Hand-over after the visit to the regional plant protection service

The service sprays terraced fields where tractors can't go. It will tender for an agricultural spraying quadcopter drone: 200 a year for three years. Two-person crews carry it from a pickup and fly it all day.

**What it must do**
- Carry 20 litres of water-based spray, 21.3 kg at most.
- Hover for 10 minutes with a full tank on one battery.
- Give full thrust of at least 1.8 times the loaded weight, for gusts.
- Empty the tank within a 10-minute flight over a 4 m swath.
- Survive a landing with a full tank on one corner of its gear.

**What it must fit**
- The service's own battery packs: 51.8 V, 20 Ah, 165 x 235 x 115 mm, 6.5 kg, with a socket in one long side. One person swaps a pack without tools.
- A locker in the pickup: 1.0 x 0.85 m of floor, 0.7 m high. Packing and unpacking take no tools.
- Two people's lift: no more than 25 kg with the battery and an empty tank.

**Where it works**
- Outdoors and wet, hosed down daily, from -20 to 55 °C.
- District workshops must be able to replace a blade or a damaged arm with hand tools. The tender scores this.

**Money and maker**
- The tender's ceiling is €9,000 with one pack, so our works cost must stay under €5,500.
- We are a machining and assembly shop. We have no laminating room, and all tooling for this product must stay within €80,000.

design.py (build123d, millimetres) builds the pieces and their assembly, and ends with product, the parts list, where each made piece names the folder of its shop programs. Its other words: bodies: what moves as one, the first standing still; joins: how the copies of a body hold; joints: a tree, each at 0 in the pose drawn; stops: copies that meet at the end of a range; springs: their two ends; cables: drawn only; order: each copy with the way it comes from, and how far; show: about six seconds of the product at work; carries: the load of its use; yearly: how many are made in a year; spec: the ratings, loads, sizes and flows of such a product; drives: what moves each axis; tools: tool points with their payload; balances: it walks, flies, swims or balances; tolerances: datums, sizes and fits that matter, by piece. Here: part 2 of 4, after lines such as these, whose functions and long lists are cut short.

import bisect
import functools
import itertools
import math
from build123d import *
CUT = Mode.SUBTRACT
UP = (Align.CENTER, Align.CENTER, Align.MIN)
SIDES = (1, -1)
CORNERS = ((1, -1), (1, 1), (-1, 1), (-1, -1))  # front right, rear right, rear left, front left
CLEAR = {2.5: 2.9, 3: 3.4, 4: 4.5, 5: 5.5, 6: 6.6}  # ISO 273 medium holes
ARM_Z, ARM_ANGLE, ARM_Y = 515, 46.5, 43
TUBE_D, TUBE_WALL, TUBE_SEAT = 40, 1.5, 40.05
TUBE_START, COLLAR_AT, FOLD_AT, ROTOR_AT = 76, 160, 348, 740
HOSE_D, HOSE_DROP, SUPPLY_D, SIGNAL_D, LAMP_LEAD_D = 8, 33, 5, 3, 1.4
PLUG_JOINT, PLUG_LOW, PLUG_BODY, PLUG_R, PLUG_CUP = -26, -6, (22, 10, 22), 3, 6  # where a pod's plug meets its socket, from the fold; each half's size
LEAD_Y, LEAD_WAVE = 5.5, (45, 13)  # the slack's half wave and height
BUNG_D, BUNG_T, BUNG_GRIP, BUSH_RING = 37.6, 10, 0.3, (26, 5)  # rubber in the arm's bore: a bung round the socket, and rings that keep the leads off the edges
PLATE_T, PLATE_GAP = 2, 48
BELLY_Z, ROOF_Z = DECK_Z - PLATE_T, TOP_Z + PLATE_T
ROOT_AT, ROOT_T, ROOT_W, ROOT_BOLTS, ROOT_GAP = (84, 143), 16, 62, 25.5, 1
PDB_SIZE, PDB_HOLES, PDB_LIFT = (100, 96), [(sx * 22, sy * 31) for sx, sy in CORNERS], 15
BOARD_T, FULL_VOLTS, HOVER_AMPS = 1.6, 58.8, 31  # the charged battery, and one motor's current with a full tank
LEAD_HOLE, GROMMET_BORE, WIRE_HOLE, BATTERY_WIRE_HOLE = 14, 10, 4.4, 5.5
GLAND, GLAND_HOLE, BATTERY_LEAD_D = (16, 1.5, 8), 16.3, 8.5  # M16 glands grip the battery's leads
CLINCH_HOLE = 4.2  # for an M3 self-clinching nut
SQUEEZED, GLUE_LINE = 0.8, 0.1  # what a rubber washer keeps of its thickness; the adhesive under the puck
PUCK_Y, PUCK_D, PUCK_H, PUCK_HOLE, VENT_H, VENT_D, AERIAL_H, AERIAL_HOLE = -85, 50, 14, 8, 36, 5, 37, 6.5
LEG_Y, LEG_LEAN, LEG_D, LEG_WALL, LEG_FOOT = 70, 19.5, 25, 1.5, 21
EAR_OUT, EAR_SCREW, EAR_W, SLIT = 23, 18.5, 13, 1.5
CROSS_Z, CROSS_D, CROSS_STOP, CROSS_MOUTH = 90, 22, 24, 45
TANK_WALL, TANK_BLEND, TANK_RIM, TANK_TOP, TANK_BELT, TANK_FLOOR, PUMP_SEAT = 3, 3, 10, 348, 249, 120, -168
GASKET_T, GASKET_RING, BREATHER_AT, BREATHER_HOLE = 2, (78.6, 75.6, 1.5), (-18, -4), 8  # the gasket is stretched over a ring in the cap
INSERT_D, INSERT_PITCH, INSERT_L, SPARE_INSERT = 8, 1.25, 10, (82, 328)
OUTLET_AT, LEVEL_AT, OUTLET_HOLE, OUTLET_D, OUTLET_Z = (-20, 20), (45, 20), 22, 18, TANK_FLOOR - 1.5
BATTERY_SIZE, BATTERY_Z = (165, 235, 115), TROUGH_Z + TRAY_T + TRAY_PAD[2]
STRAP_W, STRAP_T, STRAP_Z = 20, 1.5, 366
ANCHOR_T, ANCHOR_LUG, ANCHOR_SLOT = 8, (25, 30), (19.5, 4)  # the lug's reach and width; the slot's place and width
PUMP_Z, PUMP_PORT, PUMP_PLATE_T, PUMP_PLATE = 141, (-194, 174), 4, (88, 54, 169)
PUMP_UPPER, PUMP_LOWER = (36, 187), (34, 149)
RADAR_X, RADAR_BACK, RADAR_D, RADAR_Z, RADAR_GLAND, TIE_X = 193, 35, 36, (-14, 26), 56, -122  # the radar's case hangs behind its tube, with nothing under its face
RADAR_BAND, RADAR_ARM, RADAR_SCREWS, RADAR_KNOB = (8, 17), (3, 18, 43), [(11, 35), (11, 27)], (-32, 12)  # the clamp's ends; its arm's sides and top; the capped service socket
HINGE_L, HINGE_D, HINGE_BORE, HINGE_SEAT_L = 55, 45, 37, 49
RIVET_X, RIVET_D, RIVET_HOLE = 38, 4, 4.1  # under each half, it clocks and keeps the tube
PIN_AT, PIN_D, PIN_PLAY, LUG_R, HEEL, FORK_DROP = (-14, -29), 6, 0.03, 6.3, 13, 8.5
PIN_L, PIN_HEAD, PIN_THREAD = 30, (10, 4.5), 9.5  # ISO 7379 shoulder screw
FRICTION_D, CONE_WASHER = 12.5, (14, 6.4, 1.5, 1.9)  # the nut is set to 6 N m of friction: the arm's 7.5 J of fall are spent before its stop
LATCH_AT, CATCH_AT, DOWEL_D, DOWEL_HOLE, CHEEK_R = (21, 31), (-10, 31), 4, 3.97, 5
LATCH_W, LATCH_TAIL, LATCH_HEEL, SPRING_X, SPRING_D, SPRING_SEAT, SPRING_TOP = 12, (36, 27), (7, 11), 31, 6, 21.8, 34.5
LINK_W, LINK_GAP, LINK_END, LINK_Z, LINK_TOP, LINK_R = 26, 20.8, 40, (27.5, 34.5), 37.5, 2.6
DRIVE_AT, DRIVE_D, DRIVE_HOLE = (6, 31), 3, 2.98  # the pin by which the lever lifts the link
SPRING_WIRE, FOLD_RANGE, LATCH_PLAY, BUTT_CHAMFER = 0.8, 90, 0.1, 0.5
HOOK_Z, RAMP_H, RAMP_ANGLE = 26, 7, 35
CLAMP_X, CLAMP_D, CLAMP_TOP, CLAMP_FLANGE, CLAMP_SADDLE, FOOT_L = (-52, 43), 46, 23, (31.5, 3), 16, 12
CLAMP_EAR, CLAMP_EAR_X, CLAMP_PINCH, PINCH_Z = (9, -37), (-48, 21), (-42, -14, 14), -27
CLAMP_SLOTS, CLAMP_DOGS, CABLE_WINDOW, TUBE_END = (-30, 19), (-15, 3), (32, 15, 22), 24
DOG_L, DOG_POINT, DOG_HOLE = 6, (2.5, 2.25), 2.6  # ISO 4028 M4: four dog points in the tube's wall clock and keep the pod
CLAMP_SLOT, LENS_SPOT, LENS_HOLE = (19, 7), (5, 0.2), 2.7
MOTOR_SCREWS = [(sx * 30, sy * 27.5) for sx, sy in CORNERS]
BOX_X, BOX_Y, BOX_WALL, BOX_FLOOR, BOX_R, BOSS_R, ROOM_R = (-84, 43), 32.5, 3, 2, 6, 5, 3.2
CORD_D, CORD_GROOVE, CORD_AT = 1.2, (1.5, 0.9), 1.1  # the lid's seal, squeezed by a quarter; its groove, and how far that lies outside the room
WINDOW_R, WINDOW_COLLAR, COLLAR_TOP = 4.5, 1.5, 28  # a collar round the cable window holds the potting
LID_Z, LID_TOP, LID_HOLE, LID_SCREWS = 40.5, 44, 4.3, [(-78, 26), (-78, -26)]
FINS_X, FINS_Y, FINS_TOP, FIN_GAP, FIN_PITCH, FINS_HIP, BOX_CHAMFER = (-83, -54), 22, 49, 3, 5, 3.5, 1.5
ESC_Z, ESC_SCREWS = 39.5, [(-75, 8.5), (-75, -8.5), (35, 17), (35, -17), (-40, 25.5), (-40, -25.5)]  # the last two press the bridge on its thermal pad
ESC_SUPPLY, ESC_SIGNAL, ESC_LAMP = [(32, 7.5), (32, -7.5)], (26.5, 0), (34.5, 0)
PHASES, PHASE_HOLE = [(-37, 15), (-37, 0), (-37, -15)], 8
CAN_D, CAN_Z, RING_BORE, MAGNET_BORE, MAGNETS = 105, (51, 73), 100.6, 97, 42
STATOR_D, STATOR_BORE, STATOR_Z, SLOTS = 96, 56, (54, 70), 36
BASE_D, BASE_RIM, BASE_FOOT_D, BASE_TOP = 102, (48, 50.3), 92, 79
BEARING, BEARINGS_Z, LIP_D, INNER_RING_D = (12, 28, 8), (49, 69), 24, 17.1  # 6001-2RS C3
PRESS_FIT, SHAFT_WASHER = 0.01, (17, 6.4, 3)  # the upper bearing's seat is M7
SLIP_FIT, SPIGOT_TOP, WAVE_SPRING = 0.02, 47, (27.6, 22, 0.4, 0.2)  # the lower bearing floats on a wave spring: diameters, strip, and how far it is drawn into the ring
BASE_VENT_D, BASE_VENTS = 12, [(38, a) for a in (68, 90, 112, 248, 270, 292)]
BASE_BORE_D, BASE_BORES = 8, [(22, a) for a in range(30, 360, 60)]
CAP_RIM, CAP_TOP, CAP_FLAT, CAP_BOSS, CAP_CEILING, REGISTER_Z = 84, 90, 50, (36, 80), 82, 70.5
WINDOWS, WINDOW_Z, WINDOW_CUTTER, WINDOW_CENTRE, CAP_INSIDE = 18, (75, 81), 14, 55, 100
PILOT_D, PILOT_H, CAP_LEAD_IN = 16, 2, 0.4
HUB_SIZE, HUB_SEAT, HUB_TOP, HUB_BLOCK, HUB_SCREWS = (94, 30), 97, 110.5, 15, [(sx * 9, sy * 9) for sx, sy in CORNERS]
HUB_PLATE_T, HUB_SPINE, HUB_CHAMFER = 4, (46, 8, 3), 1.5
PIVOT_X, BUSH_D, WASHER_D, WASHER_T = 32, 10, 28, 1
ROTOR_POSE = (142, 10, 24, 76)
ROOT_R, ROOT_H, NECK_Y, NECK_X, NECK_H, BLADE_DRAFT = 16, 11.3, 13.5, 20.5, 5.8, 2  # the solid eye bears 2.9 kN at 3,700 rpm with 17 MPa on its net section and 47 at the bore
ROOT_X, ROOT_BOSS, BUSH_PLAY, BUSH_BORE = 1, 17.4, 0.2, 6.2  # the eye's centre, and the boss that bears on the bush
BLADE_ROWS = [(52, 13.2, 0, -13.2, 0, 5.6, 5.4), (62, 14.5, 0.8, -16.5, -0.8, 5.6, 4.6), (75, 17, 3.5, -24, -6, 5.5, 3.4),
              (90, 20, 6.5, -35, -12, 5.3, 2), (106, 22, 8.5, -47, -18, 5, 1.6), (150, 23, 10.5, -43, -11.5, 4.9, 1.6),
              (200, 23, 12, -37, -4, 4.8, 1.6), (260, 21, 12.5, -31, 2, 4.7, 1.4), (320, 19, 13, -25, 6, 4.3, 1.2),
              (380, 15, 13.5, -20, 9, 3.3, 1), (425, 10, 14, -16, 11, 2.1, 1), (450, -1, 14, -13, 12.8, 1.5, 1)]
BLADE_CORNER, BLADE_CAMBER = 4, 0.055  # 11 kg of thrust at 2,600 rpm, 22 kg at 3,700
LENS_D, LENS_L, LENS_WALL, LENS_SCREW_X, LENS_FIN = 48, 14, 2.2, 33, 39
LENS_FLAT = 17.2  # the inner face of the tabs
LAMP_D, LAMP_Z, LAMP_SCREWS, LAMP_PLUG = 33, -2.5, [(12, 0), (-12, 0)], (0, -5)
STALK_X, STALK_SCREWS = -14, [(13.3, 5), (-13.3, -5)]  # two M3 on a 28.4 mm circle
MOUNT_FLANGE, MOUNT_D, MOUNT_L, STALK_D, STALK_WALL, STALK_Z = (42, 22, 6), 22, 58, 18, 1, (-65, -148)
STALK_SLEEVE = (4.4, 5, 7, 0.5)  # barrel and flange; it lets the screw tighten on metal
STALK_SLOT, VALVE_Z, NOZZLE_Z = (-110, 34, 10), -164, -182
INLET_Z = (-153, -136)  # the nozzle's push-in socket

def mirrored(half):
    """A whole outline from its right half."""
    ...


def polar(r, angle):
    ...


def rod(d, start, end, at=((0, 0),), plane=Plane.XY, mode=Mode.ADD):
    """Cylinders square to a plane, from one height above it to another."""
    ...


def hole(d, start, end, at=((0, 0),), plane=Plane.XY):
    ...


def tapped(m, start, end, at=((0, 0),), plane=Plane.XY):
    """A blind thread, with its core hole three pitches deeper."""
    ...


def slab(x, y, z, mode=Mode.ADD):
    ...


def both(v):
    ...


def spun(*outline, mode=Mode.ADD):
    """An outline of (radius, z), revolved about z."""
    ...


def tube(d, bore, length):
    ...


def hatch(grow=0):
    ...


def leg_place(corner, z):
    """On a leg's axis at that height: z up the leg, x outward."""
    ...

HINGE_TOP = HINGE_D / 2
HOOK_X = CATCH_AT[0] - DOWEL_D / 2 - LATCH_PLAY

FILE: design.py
def link_outline():
    """A slim bar that ends in a hook. The ramp rides over the catch pin dry, at any friction under 0.9.
    Hook, pins and butt faces are held so that the play stays between 0 and 0.2."""
    (low, high), roof, back = LINK_Z, CATCH_AT[1] + LINK_R + LATCH_PLAY, HOOK_X + 2 * LINK_R + 1
    tip = HOOK_X - 1.5 - RAMP_H / math.tan(math.radians(RAMP_ANGLE))
    with BuildSketch() as outline:
        Polygon((tip, HOOK_Z + RAMP_H + 1.5), (tip, HOOK_Z + RAMP_H), (HOOK_X - 1.5, HOOK_Z), (HOOK_X, HOOK_Z), (HOOK_X, roof), (back, roof), (back + 3, low), (LATCH_AT[0] + 6, low), (LINK_END, low + 2),
                (LINK_END, high), (back + 8, high), (back, LINK_TOP), (HOOK_X - 3, LINK_TOP), align=None)
        fillet(outline.vertices().filter_by(lambda v: abs(v.Y - roof) < 0.01 or abs(v.Y - LINK_TOP) < 0.01 or abs(v.X - back - 8) < 0.01), LINK_R)
    return outline.sketch


def link_slot():
    """The room for the lever and the hinge's cheeks, seen from above."""
    with BuildSketch() as slot:
        with Locations((LATCH_TAIL[0] + 0.5, 0)):
            RectangleRounded(2 * LINK_END, LINK_GAP, 3.2, align=(Align.MAX, Align.CENTER))
    return slot.sketch


def make_latch_link():
    """A U round the lever, with a hook on each side."""
    with BuildPart() as link:
        extrude(Plane.XZ * link_outline(), LINK_W / 2, both=True)
        extrude(link_slot(), 2 * LINK_TOP, mode=CUT)
        hole(DOWEL_D + 0.05, -LINK_W, LINK_W, [LATCH_AT], Plane.XZ)
        hole(DRIVE_HOLE, -LINK_W, LINK_W, [DRIVE_AT], Plane.XZ)
    return link.part


def make_latch_spring():
    return tube(SPRING_D, SPRING_D - 2 * SPRING_WIRE, SPRING_TOP - SPRING_SEAT)


def arm_tube(start, end, holes):
    """From one station to another. Its x points down; holes are the diameter, the station and the angle round from below."""
    with BuildPart() as arm:
        add(tube(TUBE_D, TUBE_D - 2 * TUBE_WALL, end - start))
        for d, station, angle in holes:
            hole(d, 0, TUBE_D, plane=Plane(Pos(0, 0, station - start) * Rot(0, 0, angle) * Rot(0, 90, 0)))
    return arm.part


INNER_END, OUTER_START = FOLD_AT - HINGE_L + HINGE_SEAT_L, FOLD_AT + HINGE_L - HINGE_SEAT_L
INNER_HOLES = [(DOWEL_D + 0.1, ROOT_AT[0], 0), (RIVET_HOLE, FOLD_AT - RIVET_X, 0)]


def make_inner_tube():
    return arm_tube(TUBE_START, INNER_END, INNER_HOLES)


def make_outer_tube():
    return arm_tube(OUTER_START, ROTOR_AT + TUBE_END, [(RIVET_HOLE, FOLD_AT + RIVET_X, 0), *[(DOG_HOLE, ROTOR_AT + x, angle) for x in CLAMP_DOGS for angle in both(90)]])


def make_lead_bush():
    return tube(BUNG_D, *BUSH_RING)


def plug_section(grow=0):
    with BuildSketch() as section:
        RectangleRounded(PLUG_BODY[0] + 2 * grow, PLUG_BODY[1] + 2 * grow, PLUG_R + grow)
    return section.sketch


def make_arm_bung():
    """It shuts the inner tube and holds the pod's socket; its x points down."""
    with BuildPart() as bung:
        rod(BUNG_D, 0, BUNG_T)
        extrude(Pos(-PLUG_LOW) * Rot(0, 0, 90) * plug_section(-BUNG_GRIP), BUNG_T, mode=CUT)
    return bung.part


# ---------------------------------------------------------------- pod

def clamp_section():
    with BuildSketch() as section:
        Circle(CLAMP_D / 2)
        with Locations((0, CLAMP_TOP)):
            Rectangle(2 * CLAMP_FLANGE[0], CLAMP_FLANGE[1], align=(Align.CENTER, Align.MAX))
            Rectangle(2 * CLAMP_SADDLE, 10, align=(Align.CENTER, Align.MAX))
        Rectangle(2 * CLAMP_EAR[0], -CLAMP_EAR[1], align=(Align.CENTER, Align.MAX))
        fillet(section.vertices().filter_by(lambda v: v.Y < -10), 1.5)
        Circle(TUBE_D / 2 - 0.4, mode=CUT)
    return section.sketch


def clamp_plan():
    """What is kept of the flange: the saddle and four feet."""
    with BuildSketch() as plan:
        with Locations((sum(CLAMP_X) / 2, 0)):
            Rectangle(CLAMP_X[1] - CLAMP_X[0], 2 * CLAMP_SADDLE)
        with Locations(*{(x, 0) for x, y in MOTOR_SCREWS}):
            RectangleRounded(FOOT_L, 2 * CLAMP_FLANGE[0], 3)
        fillet(plan.vertices().filter_by(lambda v: abs(abs(v.Y) - CLAMP_SADDLE) < 0.01 and abs(v.X) < 40), 4.5)
    return plan.sketch


def cable_window(grow=0):
    with BuildSketch() as window:
        with Locations((CABLE_WINDOW[0], 0)):
            RectangleRounded(CABLE_WINDOW[1] + 2 * grow, CABLE_WINDOW[2] + 2 * grow, WINDOW_R + grow)
    return window.sketch


def make_pod_clamp():
    with BuildPart() as waste:
        slab(CLAMP_X, both(CLAMP_FLANGE[0] + 1), (CLAMP_TOP - CLAMP_FLANGE[1], CLAMP_TOP))
        extrude(clamp_plan(), CLAMP_TOP, mode=CUT)
    with BuildPart() as clamp:
        extrude(Plane.YZ.offset(CLAMP_X[0]) * clamp_section(), CLAMP_X[1] - CLAMP_X[0])
        add(waste.part, mode=CUT)
        for end, ear in zip(CLAMP_X, CLAMP_EAR_X):
            slab((end, ear), both(CLAMP_EAR[0] + 2), (CLAMP_EAR[1], -CLAMP_D / 2), CUT)
        hole(TUBE_SEAT, *CLAMP_X, plane=Plane.YZ)
        slab(CLAMP_X, both(SLIT / 2), (CLAMP_EAR[1], 0), CUT)
        extrude(cable_window(), CLAMP_TOP, mode=CUT)
        with BuildSketch(Plane.XZ):
            with Locations(*[(x, 0) for x in CLAMP_SLOTS]):
                SlotOverall(*CLAMP_SLOT, rotation=90)
        extrude(amount=CLAMP_D, both=True, mode=CUT)
        hole(4, -CLAMP_D, CLAMP_D, [(x, 0) for x in CLAMP_DOGS], Plane.XZ)
        hole(2.5, -CLAMP_D, CLAMP_D, [(LENS_SCREW_X, 0)], Plane.XZ)
        for side in SIDES:
            hole(LENS_SPOT[0], side * (CLAMP_D / 2 - LENS_SPOT[1]), side * CLAMP_D, [(LENS_SCREW_X, 0)], Plane.XZ)
        hole(CLEAR[4], 0, CLAMP_D, [(x, PINCH_Z) for x in CLAMP_PINCH], Plane.XZ)
        hole(4, -CLAMP_D, 0, [(x, PINCH_Z) for x in CLAMP_PINCH], Plane.XZ)
        hole(CLEAR[4], CLAMP_TOP - CLAMP_FLANGE[1], CLAMP_TOP, MOTOR_SCREWS)
        tapped(3, CLAMP_EAR[1], CLAMP_EAR[1] + 8, [(STALK_X + x, y) for x, y in STALK_SCREWS])
    return clamp.part


def box_outline(inset=0):
    with BuildSketch() as outline:
        with Locations((sum(BOX_X) / 2, 0)):
            RectangleRounded(BOX_X[1] - BOX_X[0] - 2 * inset, 2 * (BOX_Y - inset), BOX_R - inset)
    return outline.sketch


def box_room(inset, radius):
    """The room inside the housing, round its screw bosses."""
    with BuildSketch() as room:
        add(box_outline(BOX_WALL + inset))
        for x, y in MOTOR_SCREWS:
            with Locations((x, y + math.copysign(5, y))):
                SlotCenterToCenter(10, 2 * (BOSS_R + inset), rotation=90, mode=CUT)
        for x, y in LID_SCREWS:
            with Locations((x - 5, y + math.copysign(5, y))):
                RectangleRounded(10 + 2 * (BOSS_R + inset), 10 + 2 * (BOSS_R + inset), BOSS_R + inset - 0.01, mode=CUT)
        offset(amount=-radius)
        offset(amount=radius)
    return room.sketch


def round_room(grow):
    with BuildSketch() as outline:
        add(box_room(0, ROOM_R))
        offset(amount=grow)
    return outline.sketch


def box_floor():
    """The room below the collar's top."""
    with BuildSketch() as floor:
        add(box_room(0, ROOM_R))
        add(cable_window(WINDOW_COLLAR), mode=CUT)
        offset(amount=-ROOM_R)
        offset(amount=ROOM_R)
    return floor.sketch


def make_controller_housing():
    with BuildPart() as box:
        extrude(Plane.XY.offset(CLAMP_TOP) * box_outline(), LID_Z - CLAMP_TOP)
        chamfer(box.edges().group_by(Axis.Z)[0], BOX_CHAMFER)
        extrude(Plane.XY.offset(COLLAR_TOP) * box_room(0, ROOM_R), LID_Z, mode=CUT)
        extrude(Plane.XY.offset(CLAMP_TOP + BOX_FLOOR) * box_floor(), LID_Z, mode=CUT)
        extrude(cable_window(), LID_Z, mode=CUT)
        hole(CLEAR[4], CLAMP_TOP, LID_Z, MOTOR_SCREWS)
        tapped(3, LID_Z, LID_Z - 8, LID_SCREWS)
    return box.part


LID_FINS = [FIN_PITCH * (k - 3) for k in range(7)]
LID_RELIEF = (ESC_SUPPLY[0][0], 12, 24, 2)  # clears the supply leads' solder
LID_WELL = (LIP_D - 1, 42)  # clears the shaft's retainer


def fin_block():
    with BuildSketch() as block:
        with Locations((sum(FINS_X) / 2, 0)):
            RectangleRounded(FINS_X[1] - FINS_X[0], 2 * FINS_Y, 4)
    return block.sketch


def make_controller_lid():
    with BuildPart() as lid:
        extrude(Plane.XY.offset(LID_Z) * box_outline(), LID_TOP - LID_Z)
        extrude(Plane.XY.offset(LID_TOP) * fin_block(), FINS_TOP - LID_TOP)
        chamfer(lid.edges().group_by(Axis.Z)[-1], FINS_HIP)
        for y in LID_FINS:
            slab((FINS_X[0] - 1, FINS_X[1] + 1), (y - FIN_GAP / 2, y + FIN_GAP / 2), (LID_TOP + 1, FINS_TOP), CUT)
        rod(BEARING[1] - 0.1, LID_TOP, SPIGOT_TOP)
        extrude(Plane.XY.offset(LID_Z) * (round_room(CORD_AT + CORD_GROOVE[0] / 2) - round_room(CORD_AT - CORD_GROOVE[0] / 2)), CORD_GROOVE[1], mode=CUT)
        hole(LID_WELL[0], LID_WELL[1], FINS_TOP)
        rod(6, ESC_Z, LID_Z, ESC_SCREWS)
        with BuildSketch(Plane.XY.offset(LID_Z)):
            with Locations((LID_RELIEF[0], 0)):
                RectangleRounded(*LID_RELIEF[1:3], 4.5)
        extrude(amount=LID_RELIEF[3], mode=CUT)
        hole(LID_HOLE, ESC_Z, FINS_TOP, MOTOR_SCREWS)
        hole(CLEAR[3], ESC_Z, FINS_TOP, LID_SCREWS)
        hole(PHASE_HOLE, ESC_Z, FINS_TOP, PHASES)
        hole(2.5, ESC_Z, FINS_TOP, ESC_SCREWS)
    return lid.part


def make_controller_board():
    with BuildPart() as board:
        extrude(box_room(1, 2), BOARD_T)
        hole(2.7, 0, BOARD_T, ESC_SCREWS)
        hole(WIRE_HOLE, 0, BOARD_T, ESC_SUPPLY + PHASES)
    return board.part


def make_thermal_pad():
    with BuildPart() as pad:
        slab((-68, -8), both(22), (LID_Z - (LID_Z - ESC_Z) / SQUEEZED, LID_Z))
        hole(PHASE_HOLE + 2, 0, LID_Z, PHASES)
    return pad.part


def base_outline():
    r, seat, bore = BASE_D / 2, STATOR_BORE / 2 - 0.02, (BEARING[1] - PRESS_FIT) / 2
    top, slip = BEARINGS_Z[1] + BEARING[2], (BEARING[1] + SLIP_FIT) / 2
    return [(slip + 0.5, LID_TOP), (BASE_FOOT_D / 2, LID_TOP), (BASE_FOOT_D / 2, BASE_RIM[0]), (r, BASE_RIM[0]), (r, BASE_RIM[1]), (seat + 2, BASE_RIM[1]),
            (seat + 2, STATOR_Z[0]), (seat, STATOR_Z[0]), (seat, STATOR_Z[1] - 0.5), (seat - 0.5, STATOR_Z[1]), (bore + 3, STATOR_Z[1]), (bore + 3, BASE_TOP),
            (LIP_D / 2, BASE_TOP), (LIP_D / 2, top), (bore, top), (bore, BEARINGS_Z[1] - 0.5), (slip, BEARINGS_Z[1] - 1), (slip, LID_TOP + 0.5)]


def make_motor_base():
    with BuildPart() as base:
        spun(*base_outline())
        hole(BASE_VENT_D, LID_TOP, STATOR_Z[0], [polar(*p) for p in BASE_VENTS])
        hole(BASE_BORE_D, LID_TOP, BASE_TOP, [polar(*p) for p in BASE_BORES])
        hole(PHASE_HOLE, LID_TOP, STATOR_Z[0], PHASES)
        hole(4, LID_TOP, STATOR_Z[0], MOTOR_SCREWS)
    return base.part


def make_bearing_spacer():
    """Between the inner rings, so that the shaft's screw clamps them and not the balls."""
    return tube(INNER_RING_D - 0.6, BEARING[0] + 0.1, BEARINGS_Z[1] - BEARINGS_Z[0] - BEARING[2])


def cap_outline():
    r, shaft, register, foot = CAN_D / 2, BEARING[0] / 2, RING_BORE / 2 - 0.02, BEARINGS_Z[1] + BEARING[2]
    return [(shaft, foot), (shaft + 2.3, foot), (shaft + 2.3, CAP_BOSS[1]), (CAP_BOSS[0] / 2, CAP_BOSS[1]), (CAP_BOSS[0] / 2, CAP_CEILING), (CAP_INSIDE / 2, CAP_CEILING),
            (CAP_INSIDE / 2, WINDOW_Z[0] - 0.5), (register - 2, WINDOW_Z[0] - 0.5), (register - 2, REGISTER_Z), (register - 0.4, REGISTER_Z), (register, REGISTER_Z + 0.4), (register, CAN_Z[1]),
            (r, CAN_Z[1]), (r, CAP_RIM - 0.5), (r - 0.5, CAP_RIM), (CAP_FLAT / 2, CAP_TOP), (shaft + CAP_LEAD_IN, CAP_TOP), (shaft, CAP_TOP - CAP_LEAD_IN)]


def make_rotor_cap():
    with BuildPart() as cap:
        spun(*cap_outline())
        hole(WINDOW_CUTTER, *WINDOW_Z, [polar(WINDOW_CENTRE, 360 * k / WINDOWS) for k in range(WINDOWS)])
        hole(4, CAN_Z[1], CAP_TOP, HUB_SCREWS)
    return cap.part


SHAFT_END, SHAFT_PRESS, SHAFT_THREAD = BEARINGS_Z[0] + 1, 0.03, 11  # it ends inside the lower ring, which its washer always reaches


def shaft_outline():
    r, step = BEARING[0] / 2, BEARINGS_Z[1] + BEARING[2] + 0.5
    tight, top = r + SHAFT_PRESS / 2, CAP_TOP + PILOT_H
    return [(0, SHAFT_END), (r - 0.5, SHAFT_END), (r, SHAFT_END + 0.5), (r, step), (tight, step + 0.5), (tight, CAP_TOP), (PILOT_D / 2 - 0.03, CAP_TOP), (PILOT_D / 2 - 0.03, top - 0.4), (PILOT_D / 2 - 0.43, top), (0, top)]


def make_rotor_shaft():
    with BuildPart() as shaft:
        spun(*shaft_outline())
        tapped(6, SHAFT_END, SHAFT_END + SHAFT_THREAD)
    return shaft.part


HUB_FLUTE_R, HUB_FLUTE_X = 2.2, 3.5


def hub_block():
    with BuildSketch() as block:
        RectangleRounded(2 * HUB_BLOCK, HUB_SIZE[1], 2)
        with GridLocations(2 * HUB_FLUTE_X, HUB_SIZE[1], 2, 2):
            Circle(HUB_FLUTE_R, mode=CUT)
    return block.sketch


def make_propeller_hub():
    with BuildPart() as hub:
        with BuildSketch(Plane.XY.offset(CAP_TOP)):
            SlotOverall(*HUB_SIZE)
        extrude(amount=HUB_SEAT - CAP_TOP)
        extrude(Plane.XY.offset(HUB_SEAT) * hub_block(), HUB_TOP - HUB_SEAT)
        hole(PILOT_D, CAP_TOP, HUB_TOP)
        hole(CLEAR[4], CAP_TOP, HUB_TOP, HUB_SCREWS)
        hole(6, CAP_TOP, HUB_TOP, [(x, 0) for x in both(PIVOT_X)])
    return hub.part


def make_hub_plate():
    top = HUB_TOP + HUB_PLATE_T
    with BuildPart() as plate:
        with BuildSketch(Plane.XY.offset(HUB_TOP)):
            SlotOverall(*HUB_SIZE)
        extrude(amount=HUB_PLATE_T)
        chamfer(plate.edges().group_by(Axis.Z)[-1], HUB_CHAMFER)
        with BuildSketch(Plane.XY.offset(top)):
            SlotOverall(*HUB_SPINE[:2])
        extrude(amount=HUB_SPINE[2])
        hole(CLEAR[4], HUB_TOP, top, HUB_SCREWS)
        hole(CLEAR[6], HUB_TOP, top, [(x, 0) for x in both(PIVOT_X)])
    return plate.part


def make_blade_bush():
    return tube(BUSH_D - BUSH_PLAY, BUSH_BORE, HUB_TOP - HUB_SEAT)


def make_blade_washer():
    return tube(WASHER_D, BUSH_D + 0.2, WASHER_T)


def blade_line(row, hand, side):
    """Points from the leading to the trailing edge: side 1 is the upper face, -1 the lower, 0 the camber line."""
    r, ly, lz, ty, tz, thick, edge = row
    camber = BLADE_CAMBER * (ly - ty) * min(1, (r - BLADE_ROWS[0][0]) / 50)
    points = []
    for t in (0, 0.08, 0.25, 0.5, 0.75, 1):
        u = t ** 0.6
        half = edge / 2 + (thick - edge) / 2 * 4 * u * (1 - u)
        points.append((r - PIVOT_X, hand * (ly + (ty - ly) * t), lz + (tz - lz) * t + camber * 4 * t * (1 - t) + side * half))
    return points


def blade_curve(row, hand, side):
    return Edge.make_spline([Vector(p) for p in blade_line(row, hand, side)], parameters=[0, 0.14, 0.32, 0.55, 0.78, 1])


def blade_loft(sections):
    """The trailing edge has a corner at the widest chord, so the blade is two lofts."""
    return [Solid.make_loft(sections[:BLADE_CORNER + 1]), Solid.make_loft(sections[BLADE_CORNER:])]


def blade(hand):
    """The pivot is the z axis; hand is 1 for an anticlockwise rotor."""
    sections = []
    for row in BLADE_ROWS:
        upper, lower = blade_curve(row, hand, 1), blade_curve(row, hand, -1)
        sections.append(Wire([upper, Edge.make_line(upper @ 1, lower @ 1), lower, Edge.make_line(lower @ 0, upper @ 0)]))
    with BuildPart() as part:
        with BuildSketch():
            x, y = polar(ROOT_R, 85)
            with Locations((ROOT_X, 0)):
                Circle(ROOT_R)
            Polygon((ROOT_X + x, -y), (NECK_X, -NECK_Y), (NECK_X, NECK_Y), (ROOT_X + x, y), align=None)
        extrude(amount=NECK_H / 2, both=True, taper=BLADE_DRAFT)
        with BuildSketch():
            Circle(ROOT_BOSS / 2)
        extrude(amount=ROOT_H / 2, both=True, taper=BLADE_DRAFT)
        for piece in blade_loft(sections):
            add(piece)
        hole(BUSH_D, -ROOT_H, ROOT_H)
    return part.part


def make_blade_cw():
    return blade(-1)


def make_blade_ccw():
    return blade(1)


def lens_room():
    """The hollow. The wall thickens in a flat behind each tab, and all its corners are blunt or round."""
    r, ceiling = LENS_D / 2, LENS_L - LENS_WALL
    with BuildPart() as room:
        spun((0, 0), (r - 2.8, 0), (r - 3.1, 5.5), (r - 5.8, LENS_L - 3.2), (r - 8, ceiling), (0, ceiling))
        with Locations(*[(x, y, LAMP_Z) for x, y in LAMP_SCREWS]):
            Cone(2.3, 2.6, LENS_L + 1, align=UP, mode=CUT)
        fillet(room.edges().group_by(Axis.Z)[-1].filter_by(lambda e: e.radius < 3), LENS_WALL / 2)
        with BuildSketch(Plane.XZ) as flats:
            Polygon(*mirrored([(LENS_FLAT, 0), (LENS_FLAT - 0.3, ceiling + 0.1)]), align=None)
            fillet(flats.vertices().filter_by(lambda v: v.Y > 1), LENS_WALL)
        extrude(amount=r, both=True, mode=Mode.INTERSECT)
    return room.part


def lens_blank():
    """z points outward from the clamp's end face, y up. The fin below is a skid."""
    r, seat, tab, room = LENS_D / 2, TUBE_D / 2 - 0.1, LENS_SCREW_X - CLAMP_X[1] - 5, lens_room()
    with BuildPart() as lens:
        with BuildSketch():
            RegularPolygon(r + 0.5, 12, rotation=15)
        extrude(amount=7, taper=3)
        spun((0, 7), (r - 1.8, 7), (r - 4, LENS_L - 2), (r - 7, LENS_L), (0, LENS_L))
        with BuildSketch():
            Polygon((-13, -18), (-8, -LENS_FIN), (8, -LENS_FIN), (13, -18), align=None)
        extrude(amount=2.5, taper=2)
        with BuildSketch(Plane.XY.offset(2.5)):
            with Locations(*[(x, -29) for x in (-6, 0, 6)]):
                Rectangle(2, 18)
        extrude(amount=4, taper=2)
        add(room, mode=CUT)
        with BuildSketch():
            Circle(seat)
            Rectangle(LENS_D, 10, mode=Mode.INTERSECT)
            Rectangle(2 * LENS_FLAT, LENS_D, mode=CUT)
        extrude(amount=tab, taper=0.8)
        with Locations(*[(x, y, LAMP_Z) for x, y in LAMP_SCREWS]):
            Cone(2.3, 2.35, -LAMP_Z, align=UP)
        hole(1.7, LAMP_Z, LAMP_Z + 7, LAMP_SCREWS)
    return lens.part


def make_lamp_lens():
    with BuildPart() as lens:
        add(lens_blank())
        hole(LENS_HOLE, -LENS_D, LENS_D, [(0, LENS_SCREW_X - CLAMP_X[1])], Plane.YZ)
    return lens.part


def make_lamp_board():
    with BuildPart() as board:
        rod(LAMP_D, 0, BOARD_T)
        hole(2.4, 0, BOARD_T, LAMP_SCREWS)
    return board.part


def make_stalk_mount():
    """A rubber sleeve that lets the stalk bend on landing; its top face is z = 0."""
    seat = STALK_Z[0] - CLAMP_EAR[1]
    with BuildPart() as mount:
        with BuildSketch():
            SlotOverall(*MOUNT_FLANGE[:2])
        extrude(amount=-MOUNT_FLANGE[2], taper=8)
        spun((0, -1), (MOUNT_D / 2 - 0.6, -1), (MOUNT_D / 2 - 0.6, -12), (MOUNT_D / 2 + 1, -20), (MOUNT_D / 2 + 0.8, -MOUNT_L + 2), (MOUNT_D / 2 - 0.5, -MOUNT_L), (0, -MOUNT_L))
        hole(STALK_D - 1, -MOUNT_L, seat)
        hole(12, seat, 0)
        hole(STALK_SLEEVE[0], -MOUNT_FLANGE[2], 0, STALK_SCREWS)
    return mount.part


def make_stalk_tube():
    """The hose comes in through the slot."""
    with BuildPart() as stalk:
        rod(STALK_D, *STALK_Z)
        hole(STALK_D - 2 * STALK_WALL, *STALK_Z)
        with BuildSketch(Plane.YZ):
            with Locations((0, STALK_SLOT[0])):
                SlotOverall(*STALK_SLOT[1:], rotation=90)
        extrude(amount=-STALK_D, mode=CUT)
    return stalk.part


# ---------------------------------------------------------------- bought parts

def screw(d, length, head):
    """ISO 4762 "cap", ISO 7380 "button" or pan-head "tapping" screw."""
    across, high, key = {"cap": {2.5: (4.5, 2.5, 2), 3: (5.5, 3, 2.5), 4: (7, 4, 3), 5: (8.5, 5, 4)}, "tapping": {2.2: (4, 1.7, 1.4), 2.9: (5.5, 2.4, 2)},
                         "button": {3: (5.7, 1.65, 2), 4: (7.6, 2.2, 2.5), 5: (9.5, 2.75, 3), 6: (10.5, 3.3, 4)}}[head][d]
    r, tip = across / 2, d * (0.8 if head == "tapping" else 0.12)
    crown = {"cap": [(r, 0.9 * high), (0.9 * r, high)], "tapping": [(r, 0.55 * high), (0.65 * r, high)], "button": [(r, 0.15 * high), (0.8 * r, 0.6 * high), (0.45 * r, high)]}[head]
    with BuildPart() as part:
        spun((0, -length), (d * (0.1 if head == "tapping" else 0.38), -length), (d / 2, tip - length), (d / 2, 0), (r, 0), *crown, (0, high))
        with BuildSketch(Plane.XY.offset(high)):
            RegularPolygon(key / 2, 6, major_radius=False)
        extrude(amount=-0.55 * high, mode=CUT)
    return part.part


def lock_nut(d):
    across, body, high = {3: (5.5, 2.4, 4), 5: (8, 4.7, 6.2)}[d]
    with BuildPart() as nut:
        with BuildSketch():
            RegularPolygon(across / 2, 6, major_radius=False)
        extrude(amount=body)
        rod(0.88 * across, body, high)
        hole(d, 0, high)
    return nut.part


def o_ring(bore, cord):
    with BuildPart() as ring:
        Torus((bore + cord) / 2, cord / 2)
    return ring.part


def make_lid_seal():
    line = (Plane.XY.offset(LID_Z + CORD_GROOVE[1] / 2) * round_room(CORD_AT)).wires()[0]
    with BuildPart() as cord:
        with BuildSketch(Plane(line @ 0, z_dir=line % 0)):
            Circle(CORD_D / 2)
        sweep(path=line)
    return cord.part


def make_lead_potting():
    with BuildPart() as potting:
        extrude(Plane.XY.offset(CLAMP_TOP) * cable_window(), COLLAR_TOP - CLAMP_TOP)
        hole(SUPPLY_D, CLAMP_TOP, COLLAR_TOP, ESC_SUPPLY)
        hole(SIGNAL_D, CLAMP_TOP, COLLAR_TOP, [ESC_SIGNAL])
        hole(LAMP_LEAD_D, CLAMP_TOP, COLLAR_TOP, [(ESC_LAMP[0], y) for y in both(1)])
    return potting.part


def make_wave_spring():
    """Three waves, standing on z = 0."""
    outside, inside, strip, pressed = WAVE_SPRING
    rise = (BEARINGS_Z[0] - SPIGOT_TOP + pressed - strip) / 2
    rims = [Edge.make_spline([Vector(*polar(d / 2, a), rise + polar(rise, 3 * a)[0]) for a in range(0, 360, 15)], periodic=True) for d in (inside, outside)]
    with BuildPart() as spring:
        add(Solid.extrude(Face.make_surface_from_curves(*rims), (0, 0, strip)))
    return spring.part


def make_clinch_nut():
    with BuildPart() as nut:
        rod(6.3, 0, 1.5)
        rod(CLINCH_HOLE, -0.9, 0)
        hole(3, -0.9, 1.5)
    return nut.part


def make_standoff():
    with BuildPart() as post:
        with BuildSketch():
            RegularPolygon(2.75, 6, major_radius=False)
        extrude(amount=PDB_LIFT)
        hole(3, 0, PDB_LIFT)
    return post.part


def grommet(d, inside, wall, lip):
    with BuildPart() as ring:
        r, bore = d / 2, inside / 2
        spun((bore, -1.5), (r + 1.8, -1.5), (r + 1.8, 0), (r, 0), (r, wall), (r + lip, wall), (r + lip, wall + 1.5), (bore, wall + 1.5))
    return ring.part

def make_hatch_trim():
    with BuildPart() as trim:
        extrude(Plane.XY.offset(-1) * hatch(1.8), PLATE_T + 2)
        extrude(Plane.XY.offset(-1) * hatch(-1.2), PLATE_T + 2, mode=CUT)
        extrude(hatch(2) - hatch(), PLATE_T, mode=CUT)
    return trim.part


def make_gland():
    """Its thread points to -z."""
    with BuildPart() as gland:
        with BuildSketch():
            RegularPolygon(9.5, 6, major_radius=False)
        extrude(amount=3.5)
        spun((0, -GLAND[2]), (GLAND[0] / 2, -GLAND[2]), (GLAND[0] / 2, 3.5), (10.5, 3.5), (10.5, 19), (6.5, 25), (0, 25))
        hole(BATTERY_LEAD_D, -GLAND[2], 25)
    return gland.part


def make_gland_nut():
    with BuildPart() as nut:
        with BuildSketch():
            RegularPolygon(10, 6, major_radius=False, rotation=30)
        extrude(amount=4)
        hole(GLAND[0], 0, 4)
    return nut.part


def make_dowel(length, d=DOWEL_D):
    with BuildPart() as pin:
        rod(d, 0, length)
        chamfer(pin.edges().filter_by(GeomType.CIRCLE), 0.4)
    return pin.part


def make_hinge_pin():
    with BuildPart() as pin:
        rod(PIN_HEAD[0], 0, PIN_HEAD[1])
        rod(PIN_D - PIN_PLAY, -PIN_L, 0)
        rod(5, -PIN_L - PIN_THREAD, -PIN_L)
        chamfer(pin.edges().group_by(Axis.Z)[0] + pin.edges().group_by(Axis.Z)[-1], 0.5)
        with BuildSketch(Plane.XY.offset(PIN_HEAD[1])):
            RegularPolygon(1.5, 6, major_radius=False)
        extrude(amount=-2.5, mode=CUT)
    return pin.part


def make_cone_washer():
    """As squeezed; its rim stands on z = 0."""
    outside, inside, thick, high = CONE_WASHER
    with BuildPart() as washer:
        spun((outside / 2, 0), (outside / 2, thick), (inside / 2, high), (inside / 2, high - thick))
    return washer.part


def make_tube_rivet():
    """As set, through a hinge's wall and its tube."""
    r, grip = RIVET_D / 2, HINGE_TOP - TUBE_D / 2 + TUBE_WALL + 0.15
    with BuildPart() as rivet:
        spun((0, -grip - 2.5), (r, -grip - 2.5), (r + 0.7, -grip - 1.2), (r + 0.3, -grip), (r, -grip), (r, 0), (2 * r, 0), (2 * r, 0.4), (r, 1.3), (0, 1.3))
    return rivet.part


def make_dog_screw():
    """The shoulder of its point is z = 0."""
    top = DOG_L - DOG_POINT[1]
    with BuildPart() as dog:
        rod(4, 0, top)
        rod(DOG_POINT[0], -DOG_POINT[1], 0)
        with BuildSketch(Plane.XY.offset(top)):
            RegularPolygon(1, 6, major_radius=False)
        extrude(amount=-2, mode=CUT)
    return dog.part


def make_stator():
    """A wound stack of 36 teeth."""
    with BuildPart() as stator:
        with BuildSketch(Plane.XY.offset(STATOR_Z[0])):
            Circle(STATOR_D / 2)
            Circle(STATOR_BORE / 2, mode=CUT)
            with PolarLocations(STATOR_D / 2 - 6, SLOTS, 180 / SLOTS):
                Rectangle(17, 1.2, mode=CUT)
        extrude(amount=STATOR_Z[1] - STATOR_Z[0])
        for z, way in zip(STATOR_Z, (-1, 1)):
            with BuildSketch(Plane.XY.offset(z)):
                with PolarLocations(40, SLOTS):
                    Rectangle(11, 4.6)
            extrude(amount=2.5 * way)
    return stator.part


def make_magnet_ring():
    with BuildPart() as ring:
        rod(CAN_D, *CAN_Z)
        hole(RING_BORE, *CAN_Z)
        with BuildSketch(Plane.XY.offset(STATOR_Z[0])):
            with PolarLocations(MAGNET_BORE / 2, MAGNETS):
                Rectangle(2.5, 6, align=(Align.MIN, Align.CENTER))
        extrude(amount=STATOR_Z[1] - STATOR_Z[0])
    return ring.part


def make_nozzle_body():
    """Its push-in inlet stands inside the stalk, and its collet grips the hose; the anti-drip valve points along +x."""
    with BuildPart() as body:
        rod(STALK_D + 3, STALK_Z[1] - 4, STALK_Z[1] + 9)
        hole(STALK_D - 0.08, STALK_Z[1], STALK_Z[1] + 9)
        slab(both(0.75), both(STALK_D), (STALK_Z[1], STALK_Z[1] + 9), CUT)
        spun((0, STALK_Z[1]), (7, STALK_Z[1]), (7, INLET_Z[1] - 4), (5, INLET_Z[1] - 4), (5, INLET_Z[1] - 2), (6.5, INLET_Z[1] - 2), (6.5, INLET_Z[1]), (0, INLET_Z[1]))
        rod(18, NOZZLE_Z - 8, STALK_Z[1] - 4)
        rod(25, NOZZLE_Z, NOZZLE_Z + 3)
        rod(21, -11, 14, [(0, VALVE_Z)], Plane.YZ)
        rod(29, 14, 30, [(0, VALVE_Z)], Plane.YZ)
        rod(15, 30, 42, [(0, VALVE_Z)], Plane.YZ)
        rod(4, 15, 29, [(polar(14.5, a)[0], VALVE_Z + polar(14.5, a)[1]) for a in range(0, 360, 45)], Plane.YZ)
        hole(4, NOZZLE_Z - 8, INLET_Z[0])
        hole(HOSE_D, *INLET_Z)
    return body.part


def make_nozzle_cap():
    with BuildPart() as cap:
        spun((9, NOZZLE_Z), (14, NOZZLE_Z), (14, NOZZLE_Z - 9), (9, NOZZLE_Z - 20), (5, NOZZLE_Z - 20), (5, NOZZLE_Z - 10), (9, NOZZLE_Z - 10))
        for side in SIDES:
            slab(both(1.5), (side * 9.5, side * 16), (NOZZLE_Z - 21, NOZZLE_Z - 2))
    return cap.part


def make_nozzle_tip():
    with BuildPart() as tip:
        spun((0.5, NOZZLE_Z - 22), (3, NOZZLE_Z - 22), (5, NOZZLE_Z - 20), (5, NOZZLE_Z - 10), (8, NOZZLE_Z - 10), (8, NOZZLE_Z - 8), (2, NOZZLE_Z - 8), (2, NOZZLE_Z - 19), (0.5, NOZZLE_Z - 20))
    return tip.part


def make_stalk_sleeve():
    d, length, flange, thickness = STALK_SLEEVE
    with BuildPart() as sleeve:
        rod(d, -length, 0)
        rod(flange, -length - thickness, -length)
        hole(3.2, -length - thickness, 0)
    return sleeve.part


def plug_half(way):
    """The socket (way -1) or the plug, from the face at which they meet; the plug's pins stand in the socket."""
    end, contacts = way * PLUG_BODY[2], [(y, 0) for y in both(LEAD_Y)]
    with BuildPart() as half:
        extrude(Plane.YZ * plug_section(), end)
        hole(SUPPLY_D, end, end - way * PLUG_CUP, contacts, Plane.YZ)
        hole(SIGNAL_D, end, end - way * PLUG_CUP, plane=Plane.YZ)
        rod(4.5, -10, 0, contacts, Plane.YZ, Mode.ADD if way > 0 else CUT)
    return half.part


def make_pod_socket():
    return plug_half(-1)


def make_pod_plug():
    return plug_half(1)


def make_band_clamp():
    with BuildPart() as band:
        rod(STALK_D + 4.4, 0, 7)
        rod(6, -9, 9, [(-STALK_D / 2 - 4.5, 3.5)], Plane.XZ)
        hole(STALK_D + 3, 0, 7)
    return band.part


def make_hose_clip():
    """A tie round the arm, a stand-off and a tie round the hose; the arm runs along x."""
    with BuildPart() as clip:
        rod(TUBE_D + 2.6, -2.5, 2.5, plane=Plane.YZ)
        rod(HOSE_D + 4, -3, 3, [(0, -HOSE_DROP)], Plane.YZ)
        slab(both(2), both(2.5), (-HOSE_DROP, 0))
        hole(TUBE_D, -3, 3, plane=Plane.YZ)
        hole(HOSE_D, -3, 3, [(0, -HOSE_DROP)], Plane.YZ)
    return clip.part


def make_push_connector(d, length):
    with BuildPart() as body:
        r, end = d / 2, length / 2
        spun((r, -end), (r + 3, -end), (r + 3, -4), (r + 2, -2), (r + 2, 2), (r + 3, 4), (r + 3, end), (r, end))
    return body.part


def make_collet(d):
    return tube(d + 6, d, 4)


def make_hose_tee():
    with BuildPart() as body:
        rod(HOSE_D + 6, -20, 20, plane=Plane.YZ)
        rod(HOSE_D + 5.5, 0, 20, plane=Plane.XZ)
        hole(HOSE_D, -20, 20, plane=Plane.YZ)
        hole(HOSE_D + 0.1, 0, 20, plane=Plane.XZ)
    return body.part


def make_hose_saddle():
    """A stick-on base under the bottom plate, and a tie round a fitting that runs along x."""
    with BuildPart() as saddle:
        slab(both(8), both(8), (BELLY_Z - TEE_Z - 1.5, BELLY_Z - TEE_Z))
        slab(both(2), both(4), (0, BELLY_Z - TEE_Z))
        rod(HOSE_D + 8.4, -2, 2, plane=Plane.YZ)
        hole(HOSE_D + 6, -2, 2, plane=Plane.YZ)
    return saddle.part


def make_tank_insert():
    with BuildPart() as insert:
        rod(INSERT_D, -INSERT_L, 0)
        chamfer(insert.edges().group_by(Axis.Z)[0], 0.8)
        hole(5, -INSERT_L, 0)
    return insert.part


OUTLET_BARB = [(0, TANK_WALL + 3), (OUTLET_D / 2 + 0.6, TANK_WALL + 3), (OUTLET_D / 2, TANK_WALL + 5), (0, TANK_WALL + 5)]  # catches behind the grommet


def make_outlet():
    """A strainer above the floor and an elbow toward -x below it."""
    with BuildPart() as outlet:
        rod(26, -3, 0)
        rod(OUTLET_D, -20, 26)
        spun(*OUTLET_BARB)
        rod(17, -24, 0, [(0, -12)], Plane.YZ)
        hole(12, -24, 0, [(0, -12)], Plane.YZ)
        hole(11, -17, 24)
        hole(6, -10, 10, [(0, 11.5), (0, 20)], Plane.XZ)
    return outlet.part


def make_level_switch():
    with BuildPart() as switch:
        rod(24, -4, 0)
        rod(OUTLET_D, 0, 8)
        spun(*OUTLET_BARB)
        rod(6, -10, 40)
        rod(16, 12, 30)
    return switch.part


def make_breather():
    """A valve in the cap, with a tethered ring."""
    with BuildPart() as valve:
        spun((1, -6), (3.4, -6), (BREATHER_HOLE / 2 + 0.8, -2), (BREATHER_HOLE / 2 + 0.3, -2), (BREATHER_HOLE / 2 + 0.3, 0), (9, 0), (9, 3), (6, 5), (5, 10), (1, 10))
        slab(both(2), (6, 30), (0.6, 2))
        rod(18, 0.6, 2.5, [(0, 36)])
        hole(9, 0, 3, [(0, 36)])
    return valve.part


PUMP_BACK = -PUMP_SEAT + PUMP_PLATE_T


def make_pump():
    """Valve block, diaphragm casing and motor, in place; the heights on Plane.XZ run toward the front."""
    with BuildPart() as pump:
        slab(both(23), (-210, -PUMP_BACK), (152, 198))
        with BuildSketch(Plane.XZ.offset(210)):
            with Locations((0, 182)):
                RectangleRounded(32, 32, 5)
        extrude(amount=13)
        rod(6, 223, 225, [(0, 184)], Plane.XZ)
        rod(4, 210, 212, [(x, z) for x in (-19.5, 0, 19.5) for z in (157, 194.5) if x or z < 160], Plane.XZ)
        rod(52, 160, 203, [(0, PUMP_Z)], Plane.XZ)
        rod(44, 124, 160, [(0, PUMP_Z)], Plane.XZ)
        rod(18, 203, 208, [(0, PUMP_Z - 2)], Plane.XZ)
        rod(4.5, 203, 205, [(polar(21, a)[0], PUMP_Z + polar(21, a)[1]) for a in range(180, 361, 45)], Plane.XZ)
        with BuildSketch(Plane.XZ.offset(PUMP_BACK)):
            with Locations((0, PUMP_LOWER[1])):
                SlotCenterToCenter(2 * PUMP_LOWER[0], 12)
        extrude(amount=4)
        hole(CLEAR[4], PUMP_BACK, PUMP_BACK + 4, [(x, PUMP_LOWER[1]) for x in both(PUMP_LOWER[0])], Plane.XZ)
        rod(20, -33, 33, [PUMP_PORT], Plane.YZ)
        hole(13, -33, 33, [PUMP_PORT], Plane.YZ)
        hole(31, 128, 156, [(0, PUMP_Z)], Plane.XZ)
        hole(8.1, 124, 170, [(0, PUMP_Z)], Plane.XZ)
        hole(26, 168, 180, [(0, PUMP_Z)], Plane.XZ)
    return pump.part


def make_pump_rotor():
    with BuildPart() as rotor:
        rod(8, 125, 178, [(0, PUMP_Z)], Plane.XZ)
        rod(30, 128.1, 155.9, [(0, PUMP_Z)], Plane.XZ)
        rod(19, 171, 177, [(1.5, PUMP_Z)], Plane.XZ)
    return rotor.part


def make_pump_fitting():
    with BuildPart() as fitting:
        with BuildSketch():
            RegularPolygon(10, 6, major_radius=False)
        extrude(amount=11)
        rod(18, 11, 23)
        rod(13, -8, 0)
        hole(9, -8, 23)
        hole(12, 8, 23)
    return fitting.part


RADAR_SEATS = [*[Pos(x, CROSS_D / 2 + 1, z) * Rot(90, 0, 0) for x, z in RADAR_SCREWS], Pos(sum(RADAR_BAND) / 2, -CROSS_D / 2 - 6, 5)]  # two screws hold the drum, one closes the band


def make_terrain_radar():
    """A ribbed drum with a dome below and a cable gland above, on an arm that is clamped to the rear cross tube. The tube runs along x."""
    r, (low, high), (left, right, top), face = RADAR_D / 2, RADAR_Z, RADAR_ARM, CROSS_D / 2 + 1
    with BuildPart() as drum:
        spun((0, low - 16), (7, low - 15), (12, low - 10), (14, low - 3), (r - 2, low), (r - 2, high), (r, high), (r, high + 5), (r - 5, high + 10), (5, high + 11),
             (5, RADAR_GLAND - 5), (3, RADAR_GLAND), (0, RADAR_GLAND))
        with BuildSketch(Plane.XY.offset(low + 3)):
            with PolarLocations(r - 2, 10):
                Circle(1.9)
        extrude(amount=high - low - 3)
        with BuildSketch(Plane.XY.offset(high + 10)):
            RegularPolygon(6.5, 6, major_radius=False)
        extrude(amount=8)
    with BuildPart() as radar:
        with BuildSketch(Plane.XZ.offset(-face)):
            with Locations(((left + right) / 2, (top - face) / 2)):
                RectangleRounded(right - left, top + face, 7)
        extrude(amount=-12)
        add(Pos(0, RADAR_BACK) * drum.part)
        rod(15, RADAR_KNOB[0], 0, [(RADAR_BACK, RADAR_KNOB[1])], Plane.YZ)
        rod(21, RADAR_KNOB[0], RADAR_KNOB[0] + 9, [(RADAR_BACK, RADAR_KNOB[1])], Plane.YZ)
        rod(CROSS_D + 7, *RADAR_BAND, plane=Plane.YZ)
        rod(RADAR_BAND[1] - RADAR_BAND[0] - 0.5, -5, 5, [(sum(RADAR_BAND) / 2, -face - 5)])
        hole(CROSS_D, -RADAR_D, RADAR_D, plane=Plane.YZ)
        for seat in RADAR_SEATS:
            hole(3, -10, 0, plane=Plane(seat))
    return radar.part


def make_flow_meter():
    with BuildPart() as meter:
        rod(14, -20, 20, plane=Plane.YZ)
        rod(26, -9, 9)
        hole(HOSE_D, -20, 20, plane=Plane.YZ)
    return meter.part


def make_cable_tie():
    with BuildPart() as tie:
        rod(CROSS_D + 2.4, -2, 2, plane=Plane.YZ)
        slab(both(2), both(2), (-26, 0))
        hole(CROSS_D, -2, 2, plane=Plane.YZ)
    return tie.part


PACK_R, PACK_CAPS, PACK_RAIL, PACK_SINK, PACK_SEAM = 3, (14, 38), 23, 3, 1.5  # the depths of the front and the rear cap; the rails' width, and how deep the panels lie between them
PACK_GUARD, PACK_TAB, PACK_GUARD_AT = (20, 20, 1.5), (10, 15), (70, 17)  # a rubber pad, its tab, and its place from the middle and from the top
HANDLE, HANDLE_Z = (120, 42, 14), 70  # width, reach and bar of the pack's handle
PLUG_AT, PLUG_H, PLUG_PIN, PLUG_PINS, PLUG_LEAD = (66, 46), 58, 9, [(6, 40), (-6, 40)], -9.5
PACK_COVER, PACK_SOCKETS = (4, 6), [(PLUG_AT[0] + y, PLUG_AT[1] + z) for y, z in PLUG_PINS]  # the sleeve's depth at the sides and on top


def pack_block(start, end):
    w, l, h = BATTERY_SIZE
    with BuildPart() as block:
        with BuildSketch(Plane.XZ.offset(-start)):
            RectangleRounded(w, h, PACK_R, align=(Align.CENTER, Align.MIN))
        extrude(amount=start - end)
        chamfer(block.edges().group_by(Axis.Y)[0] + block.edges().group_by(Axis.Y)[-1], PACK_SEAM)
    return block.part


def pack_core():
    """The cells' case, which the sleeve covers from above."""
    w, l, h = BATTERY_SIZE
    with BuildPart() as core:
        slab(both(w / 2 - PACK_COVER[0]), (PACK_CAPS[0] - l / 2, l / 2 - PACK_CAPS[1]), (0, h - PACK_COVER[1]))
    return core.part


def make_battery_sleeve():
    """A rail along each edge, and sunk panels between them."""
    w, l, h = BATTERY_SIZE
    front, rear, x = PACK_CAPS[0] - l / 2, l / 2 - PACK_CAPS[1], w / 2 - PACK_RAIL
    with BuildPart() as sleeve:
        add(pack_block(front, rear))
        add(pack_core(), mode=CUT)
        slab(both(x), (front, rear), (h - PACK_SINK, h), CUT)
        with BuildSketch(Plane.XY.offset(h - PACK_SINK)):
            Polygon((3 - x, front + 4), (x - 3, front + 4), (x - 3, 0), align=None)
            Polygon((3 - x, front + 9), (x - 3, 5), (x - 3, rear - 24), (3 - x, rear - 24), align=None)
            with Locations((0, rear - 12)):
                Rectangle(2 * x - 6, 16)
        extrude(amount=PACK_SEAM)
        for side in SIDES:
            slab((side * (w / 2 - PACK_SEAM), side * w / 2), (front + 8, PLUG_AT[0] - 20), (PACK_RAIL, h - PACK_RAIL), CUT)
        hole(PLUG_PIN + 2, -w / 2, 0, PACK_SOCKETS, Plane.YZ)
    return sleeve.part


def pack_front():
    w, l, h = BATTERY_SIZE
    x, face = PACK_GUARD_AT[0] - PACK_GUARD[0] / 2 - PACK_TAB[0], (-l / 2, 1 - l / 2)
    with BuildPart() as cap:
        add(pack_block(-l / 2, PACK_CAPS[0] - l / 2))
        slab(both(w / 2 - PACK_RAIL), both(l), (h - PACK_SEAM, h), CUT)
        for z in (15, h - 16):
            slab(both(x), face, (z, z + 1), CUT)
        for left, right, low, high in ((-26, 8, h - 30, h - 20), (14, 44, h - 30, h - 20), (-50, 50, h - 50, h - 38), (-50, 50, 24, h - 56)):
            slab((left, right), face, (low, high), CUT)
        for side in SIDES:
            slab((side * (x + 8), side * (x + 22)), face, (34, h - 34), CUT)
        hole(6, l / 2 - 3, l / 2, [(-35, h - 28)], Plane.XZ)
        rod(4.5, l / 2 - 3, l / 2 - 1, [(-35, h - 28)], Plane.XZ)
    return cap.part


def pack_rear():
    """It carries the handle, and a raised block at each upper corner."""
    w, l, h = BATTERY_SIZE
    with BuildPart() as cap:
        add(pack_block(l / 2 - PACK_CAPS[1], l / 2))
        with BuildSketch(Plane.XY.offset(h)):
            with Locations(*[(x, (l - PACK_CAPS[1]) / 2) for x in both((w - PACK_RAIL) / 2 - 2)]):
                RectangleRounded(PACK_RAIL - 3, PACK_CAPS[1] - 8, 4)
        extrude(amount=PACK_SEAM, taper=20)
        slab(both(30), (l / 2 - 26, l / 2 - 12), (h - PACK_SEAM, h), CUT)
        with BuildSketch(Plane.XY.offset(HANDLE_Z)):
            with Locations((0, l / 2)):
                RectangleRounded(HANDLE[0], 2 * HANDLE[1], HANDLE[2] + 6)
                RectangleRounded(HANDLE[0] - 2 * HANDLE[2], 2 * (HANDLE[1] - HANDLE[2]), 6, mode=CUT)
                Rectangle(w, 2 * HANDLE[1], align=(Align.CENTER, Align.MAX), mode=CUT)
        extrude(amount=HANDLE[2])
    return cap.part


def make_battery():
    w = BATTERY_SIZE[0]
    with BuildPart() as battery:
        add([pack_front(), pack_core(), pack_rear()])
        hole(PLUG_PIN, -w / 2, 12 - w / 2, PACK_SOCKETS, Plane.YZ)
    return battery.part


def make_battery_guard():
    """A rubber pad at a corner of the front cap; its tab points along -x."""
    with BuildPart() as guard:
        with BuildSketch():
            RectangleRounded(*PACK_GUARD[:2], 3.5)
            with Locations((-PACK_GUARD[0] / 2, 0)):
                RectangleRounded(2 * PACK_TAB[0], PACK_TAB[1], 1.5)
        extrude(amount=PACK_GUARD[2])
    return guard.part


def make_plug_contact():
    """A pin along x, and the solder cup for its lead."""
    with BuildPart() as contact:
        rod(PLUG_PIN, PLUG_LEAD - 5, 12, plane=Plane.YZ)
        rod(PLUG_PIN - 0.5, 0, PLUG_H - PLUG_PINS[0][1], [(PLUG_LEAD, 0)])
    return contact.part


def make_battery_plug():
    contacts = [Pos(0, y, z) * make_plug_contact() for y, z in PLUG_PINS]
    with BuildPart() as plug:
        with BuildSketch(Plane.XZ) as side:
            Polygon((0, 0), (0, PLUG_H), (-18, PLUG_H), (-38, 36), (-52, 24), (-52, 6), align=None)
            fillet(side.vertices().filter_by(lambda v: v.X < -1), 4)
        extrude(amount=12, both=True)
        add(contacts, mode=CUT)
    return plug.part


def make_lead_clip():
    """Round the rear left leg, with a lug to tie leads to."""
    with BuildPart() as clip:
        rod(LEG_D + 5, -10, 10)
        with BuildSketch(Plane.XZ):
            with Locations((20, 0)):
                RectangleRounded(16, 26, 4)
        extrude(amount=7, both=True)
        hole(LEG_D, -15, 15)
    return clip.part


STRAP_ANCHORS = [leg_place((side, -1), STRAP_Z) for side in SIDES]


def make_battery_strap():
    """Webbing over the pack; each end goes down through an anchor's slot and back round its bar."""
    x, top, bar = BATTERY_SIZE[0] / 2 - PACK_R, BATTERY_Z + BATTERY_SIZE[2], (-ANCHOR_LUG[0], -ANCHOR_SLOT[0] - ANCHOR_SLOT[1] / 2)
    ex, _, ez = (STRAP_ANCHORS[0] * Pos(sum(bar) / 2 - 1, 0, ANCHOR_T / 2 + 0.3)).position
    fall = math.atan2(top - PACK_R - ez, ex - x) + math.asin(PACK_R / math.dist((x, top - PACK_R), (ex, ez)))
    lead = math.tan(fall / 2)
    with BuildPart() as loop:
        slab((bar[0] - STRAP_T, bar[1] + STRAP_T), both(STRAP_W / 2), both(ANCHOR_T / 2 + STRAP_T))
        slab(bar, both(STRAP_W), both(ANCHOR_T / 2), CUT)
    with BuildPart() as strap:
        with BuildSketch(Plane.XZ.offset(LEG_Y)) as band:
            Polygon((ex, ez), (ex, ez + STRAP_T / math.cos(fall)), (x + (PACK_R + STRAP_T) * lead, top + STRAP_T),
                    (-x - (PACK_R + STRAP_T) * lead, top + STRAP_T), (-ex, ez + STRAP_T / math.cos(fall)), (-ex, ez), (-x - PACK_R * lead, top), (x + PACK_R * lead, top), align=None)
            for height, radius in ((top, PACK_R), (top + STRAP_T, PACK_R + STRAP_T)):
                fillet(band.vertices().filter_by(lambda v: abs(v.Y - height) < 0.01), radius)
        extrude(amount=STRAP_W / 2, both=True)
        with Locations(Pos(ex - 15, -LEG_Y, ez + 17.5) * Rot(0, 47, 0)):
            Box(16, STRAP_W + 6, 6)
        add([place * loop.part for place in STRAP_ANCHORS])
    return strap.part


def make_unit(length, width, height):
    """A cased electronic unit on its foam pad, with a row of sockets along each long side."""
    with BuildPart() as unit:
        with BuildSketch():
            RectangleRounded(length, width, 4)
        extrude(amount=height)
        chamfer(unit.edges().group_by(Axis.Z)[-1], 1.5)
        for side in SIDES:
            slab(both(length / 2 - 7), (side * (width / 2 - 4), side * width / 2), (4, 11), CUT)
    return unit.part


def make_pad(length, width, thickness):
    with BuildPart() as pad:
        slab(both(length / 2), both(width / 2), (0, thickness))
    return pad.part


def make_satellite_puck():
    with BuildPart() as puck:
        r = PUCK_D / 2
        spun((0, -8), (PUCK_HOLE / 2, -8), (PUCK_HOLE / 2, 0), (r - 3, 0), (r, 3), (r, PUCK_H - 5), (r - 3, PUCK_H - 1), (r - 4, PUCK_H - 1), (r - 4, PUCK_H - 2.5), (r - 5, PUCK_H - 2.5), (r - 5, PUCK_H), (0, PUCK_H))
    return puck.part


AERIAL_L, WHIP_L, SMA, SMA_L, SMA_NUT, SMA_SEAL = 35, 92, (6.35, 0.706), 5.5, 2, (11, 6.4, 1.5)  # SMA bulkhead, 1/4-36 UNS


def make_aerial_nut():
    with BuildPart() as nut:
        with BuildSketch():
            RegularPolygon(4, 6, major_radius=False)
        extrude(amount=SMA_NUT)
        hole(SMA[0], 0, SMA_NUT)
    return nut.part


def make_aerial_base():
    with BuildPart() as base:
        rod(SMA[0], -SMA_L, 0)
        rod(11, 0, AERIAL_L + 6)
        chamfer(base.edges().group_by(Axis.Z)[-1], 1.5)
    return base.part


def aerial_whip(bend):
    """In the base's coordinates, bent toward +x."""
    with BuildPart() as whip:
        with Locations(Pos(0, 0, AERIAL_L) * Rot(0, bend, 0)):
            Cone(5, 3, WHIP_L, align=UP)
        add(make_aerial_base(), mode=CUT)
    return whip.part


# ---------------------------------------------------------------- places

PAD_T = 3
UNITS = {"Flight controller": ((0, 0), (72, 48, 18)), "Power module": ((0, -112), (54, 36, 15)), "Receiver": ((0, 112), (46, 32, 14))}
ALONG_X, FLIP, FACE_Y = Rot(0, 90, 0), Rot(180, 0, 0), Rot(90, 0, 0)
ARMS = [Pos(0, sy * ARM_Y, ARM_Z) * Rot(0, 0, math.degrees(math.atan2(sy * polar(1, ARM_ANGLE)[1], sx * polar(1, ARM_ANGLE)[0]))) for sx, sy in CORNERS]
FOLDS = [a * Pos(FOLD_AT) for a in ARMS]
PIN_PLACES = [f * Pos(PIN_AT[0], 0, PIN_AT[1]) * Rot(-90, 0, 0) for f in FOLDS]
PODS = [a * Pos(ROTOR_AT) for a in ARMS]
ROTORS = [Pos(p.position) * Rot(0, 0, angle) for p, angle in zip(PODS, ROTOR_POSE)]
PIVOTS = [r * Rot(0, 0, turn) * Pos(PIVOT_X) for r in ROTORS for turn in (0, 180)]
LENSES = [p * Pos(CLAMP_X[1]) * Rot(90, 90, 0) for p in PODS]
STALKS = [p * Pos(STALK_X) for p in PODS]
SOCKETS = [leg_place(c, BELLY_Z) for c in CORNERS]
CROSS_TEES = [leg_place(c, CROSS_Z) * Rot(0, LEG_LEAN, 0) * Rot(0, 0, 180) for c in CORNERS]
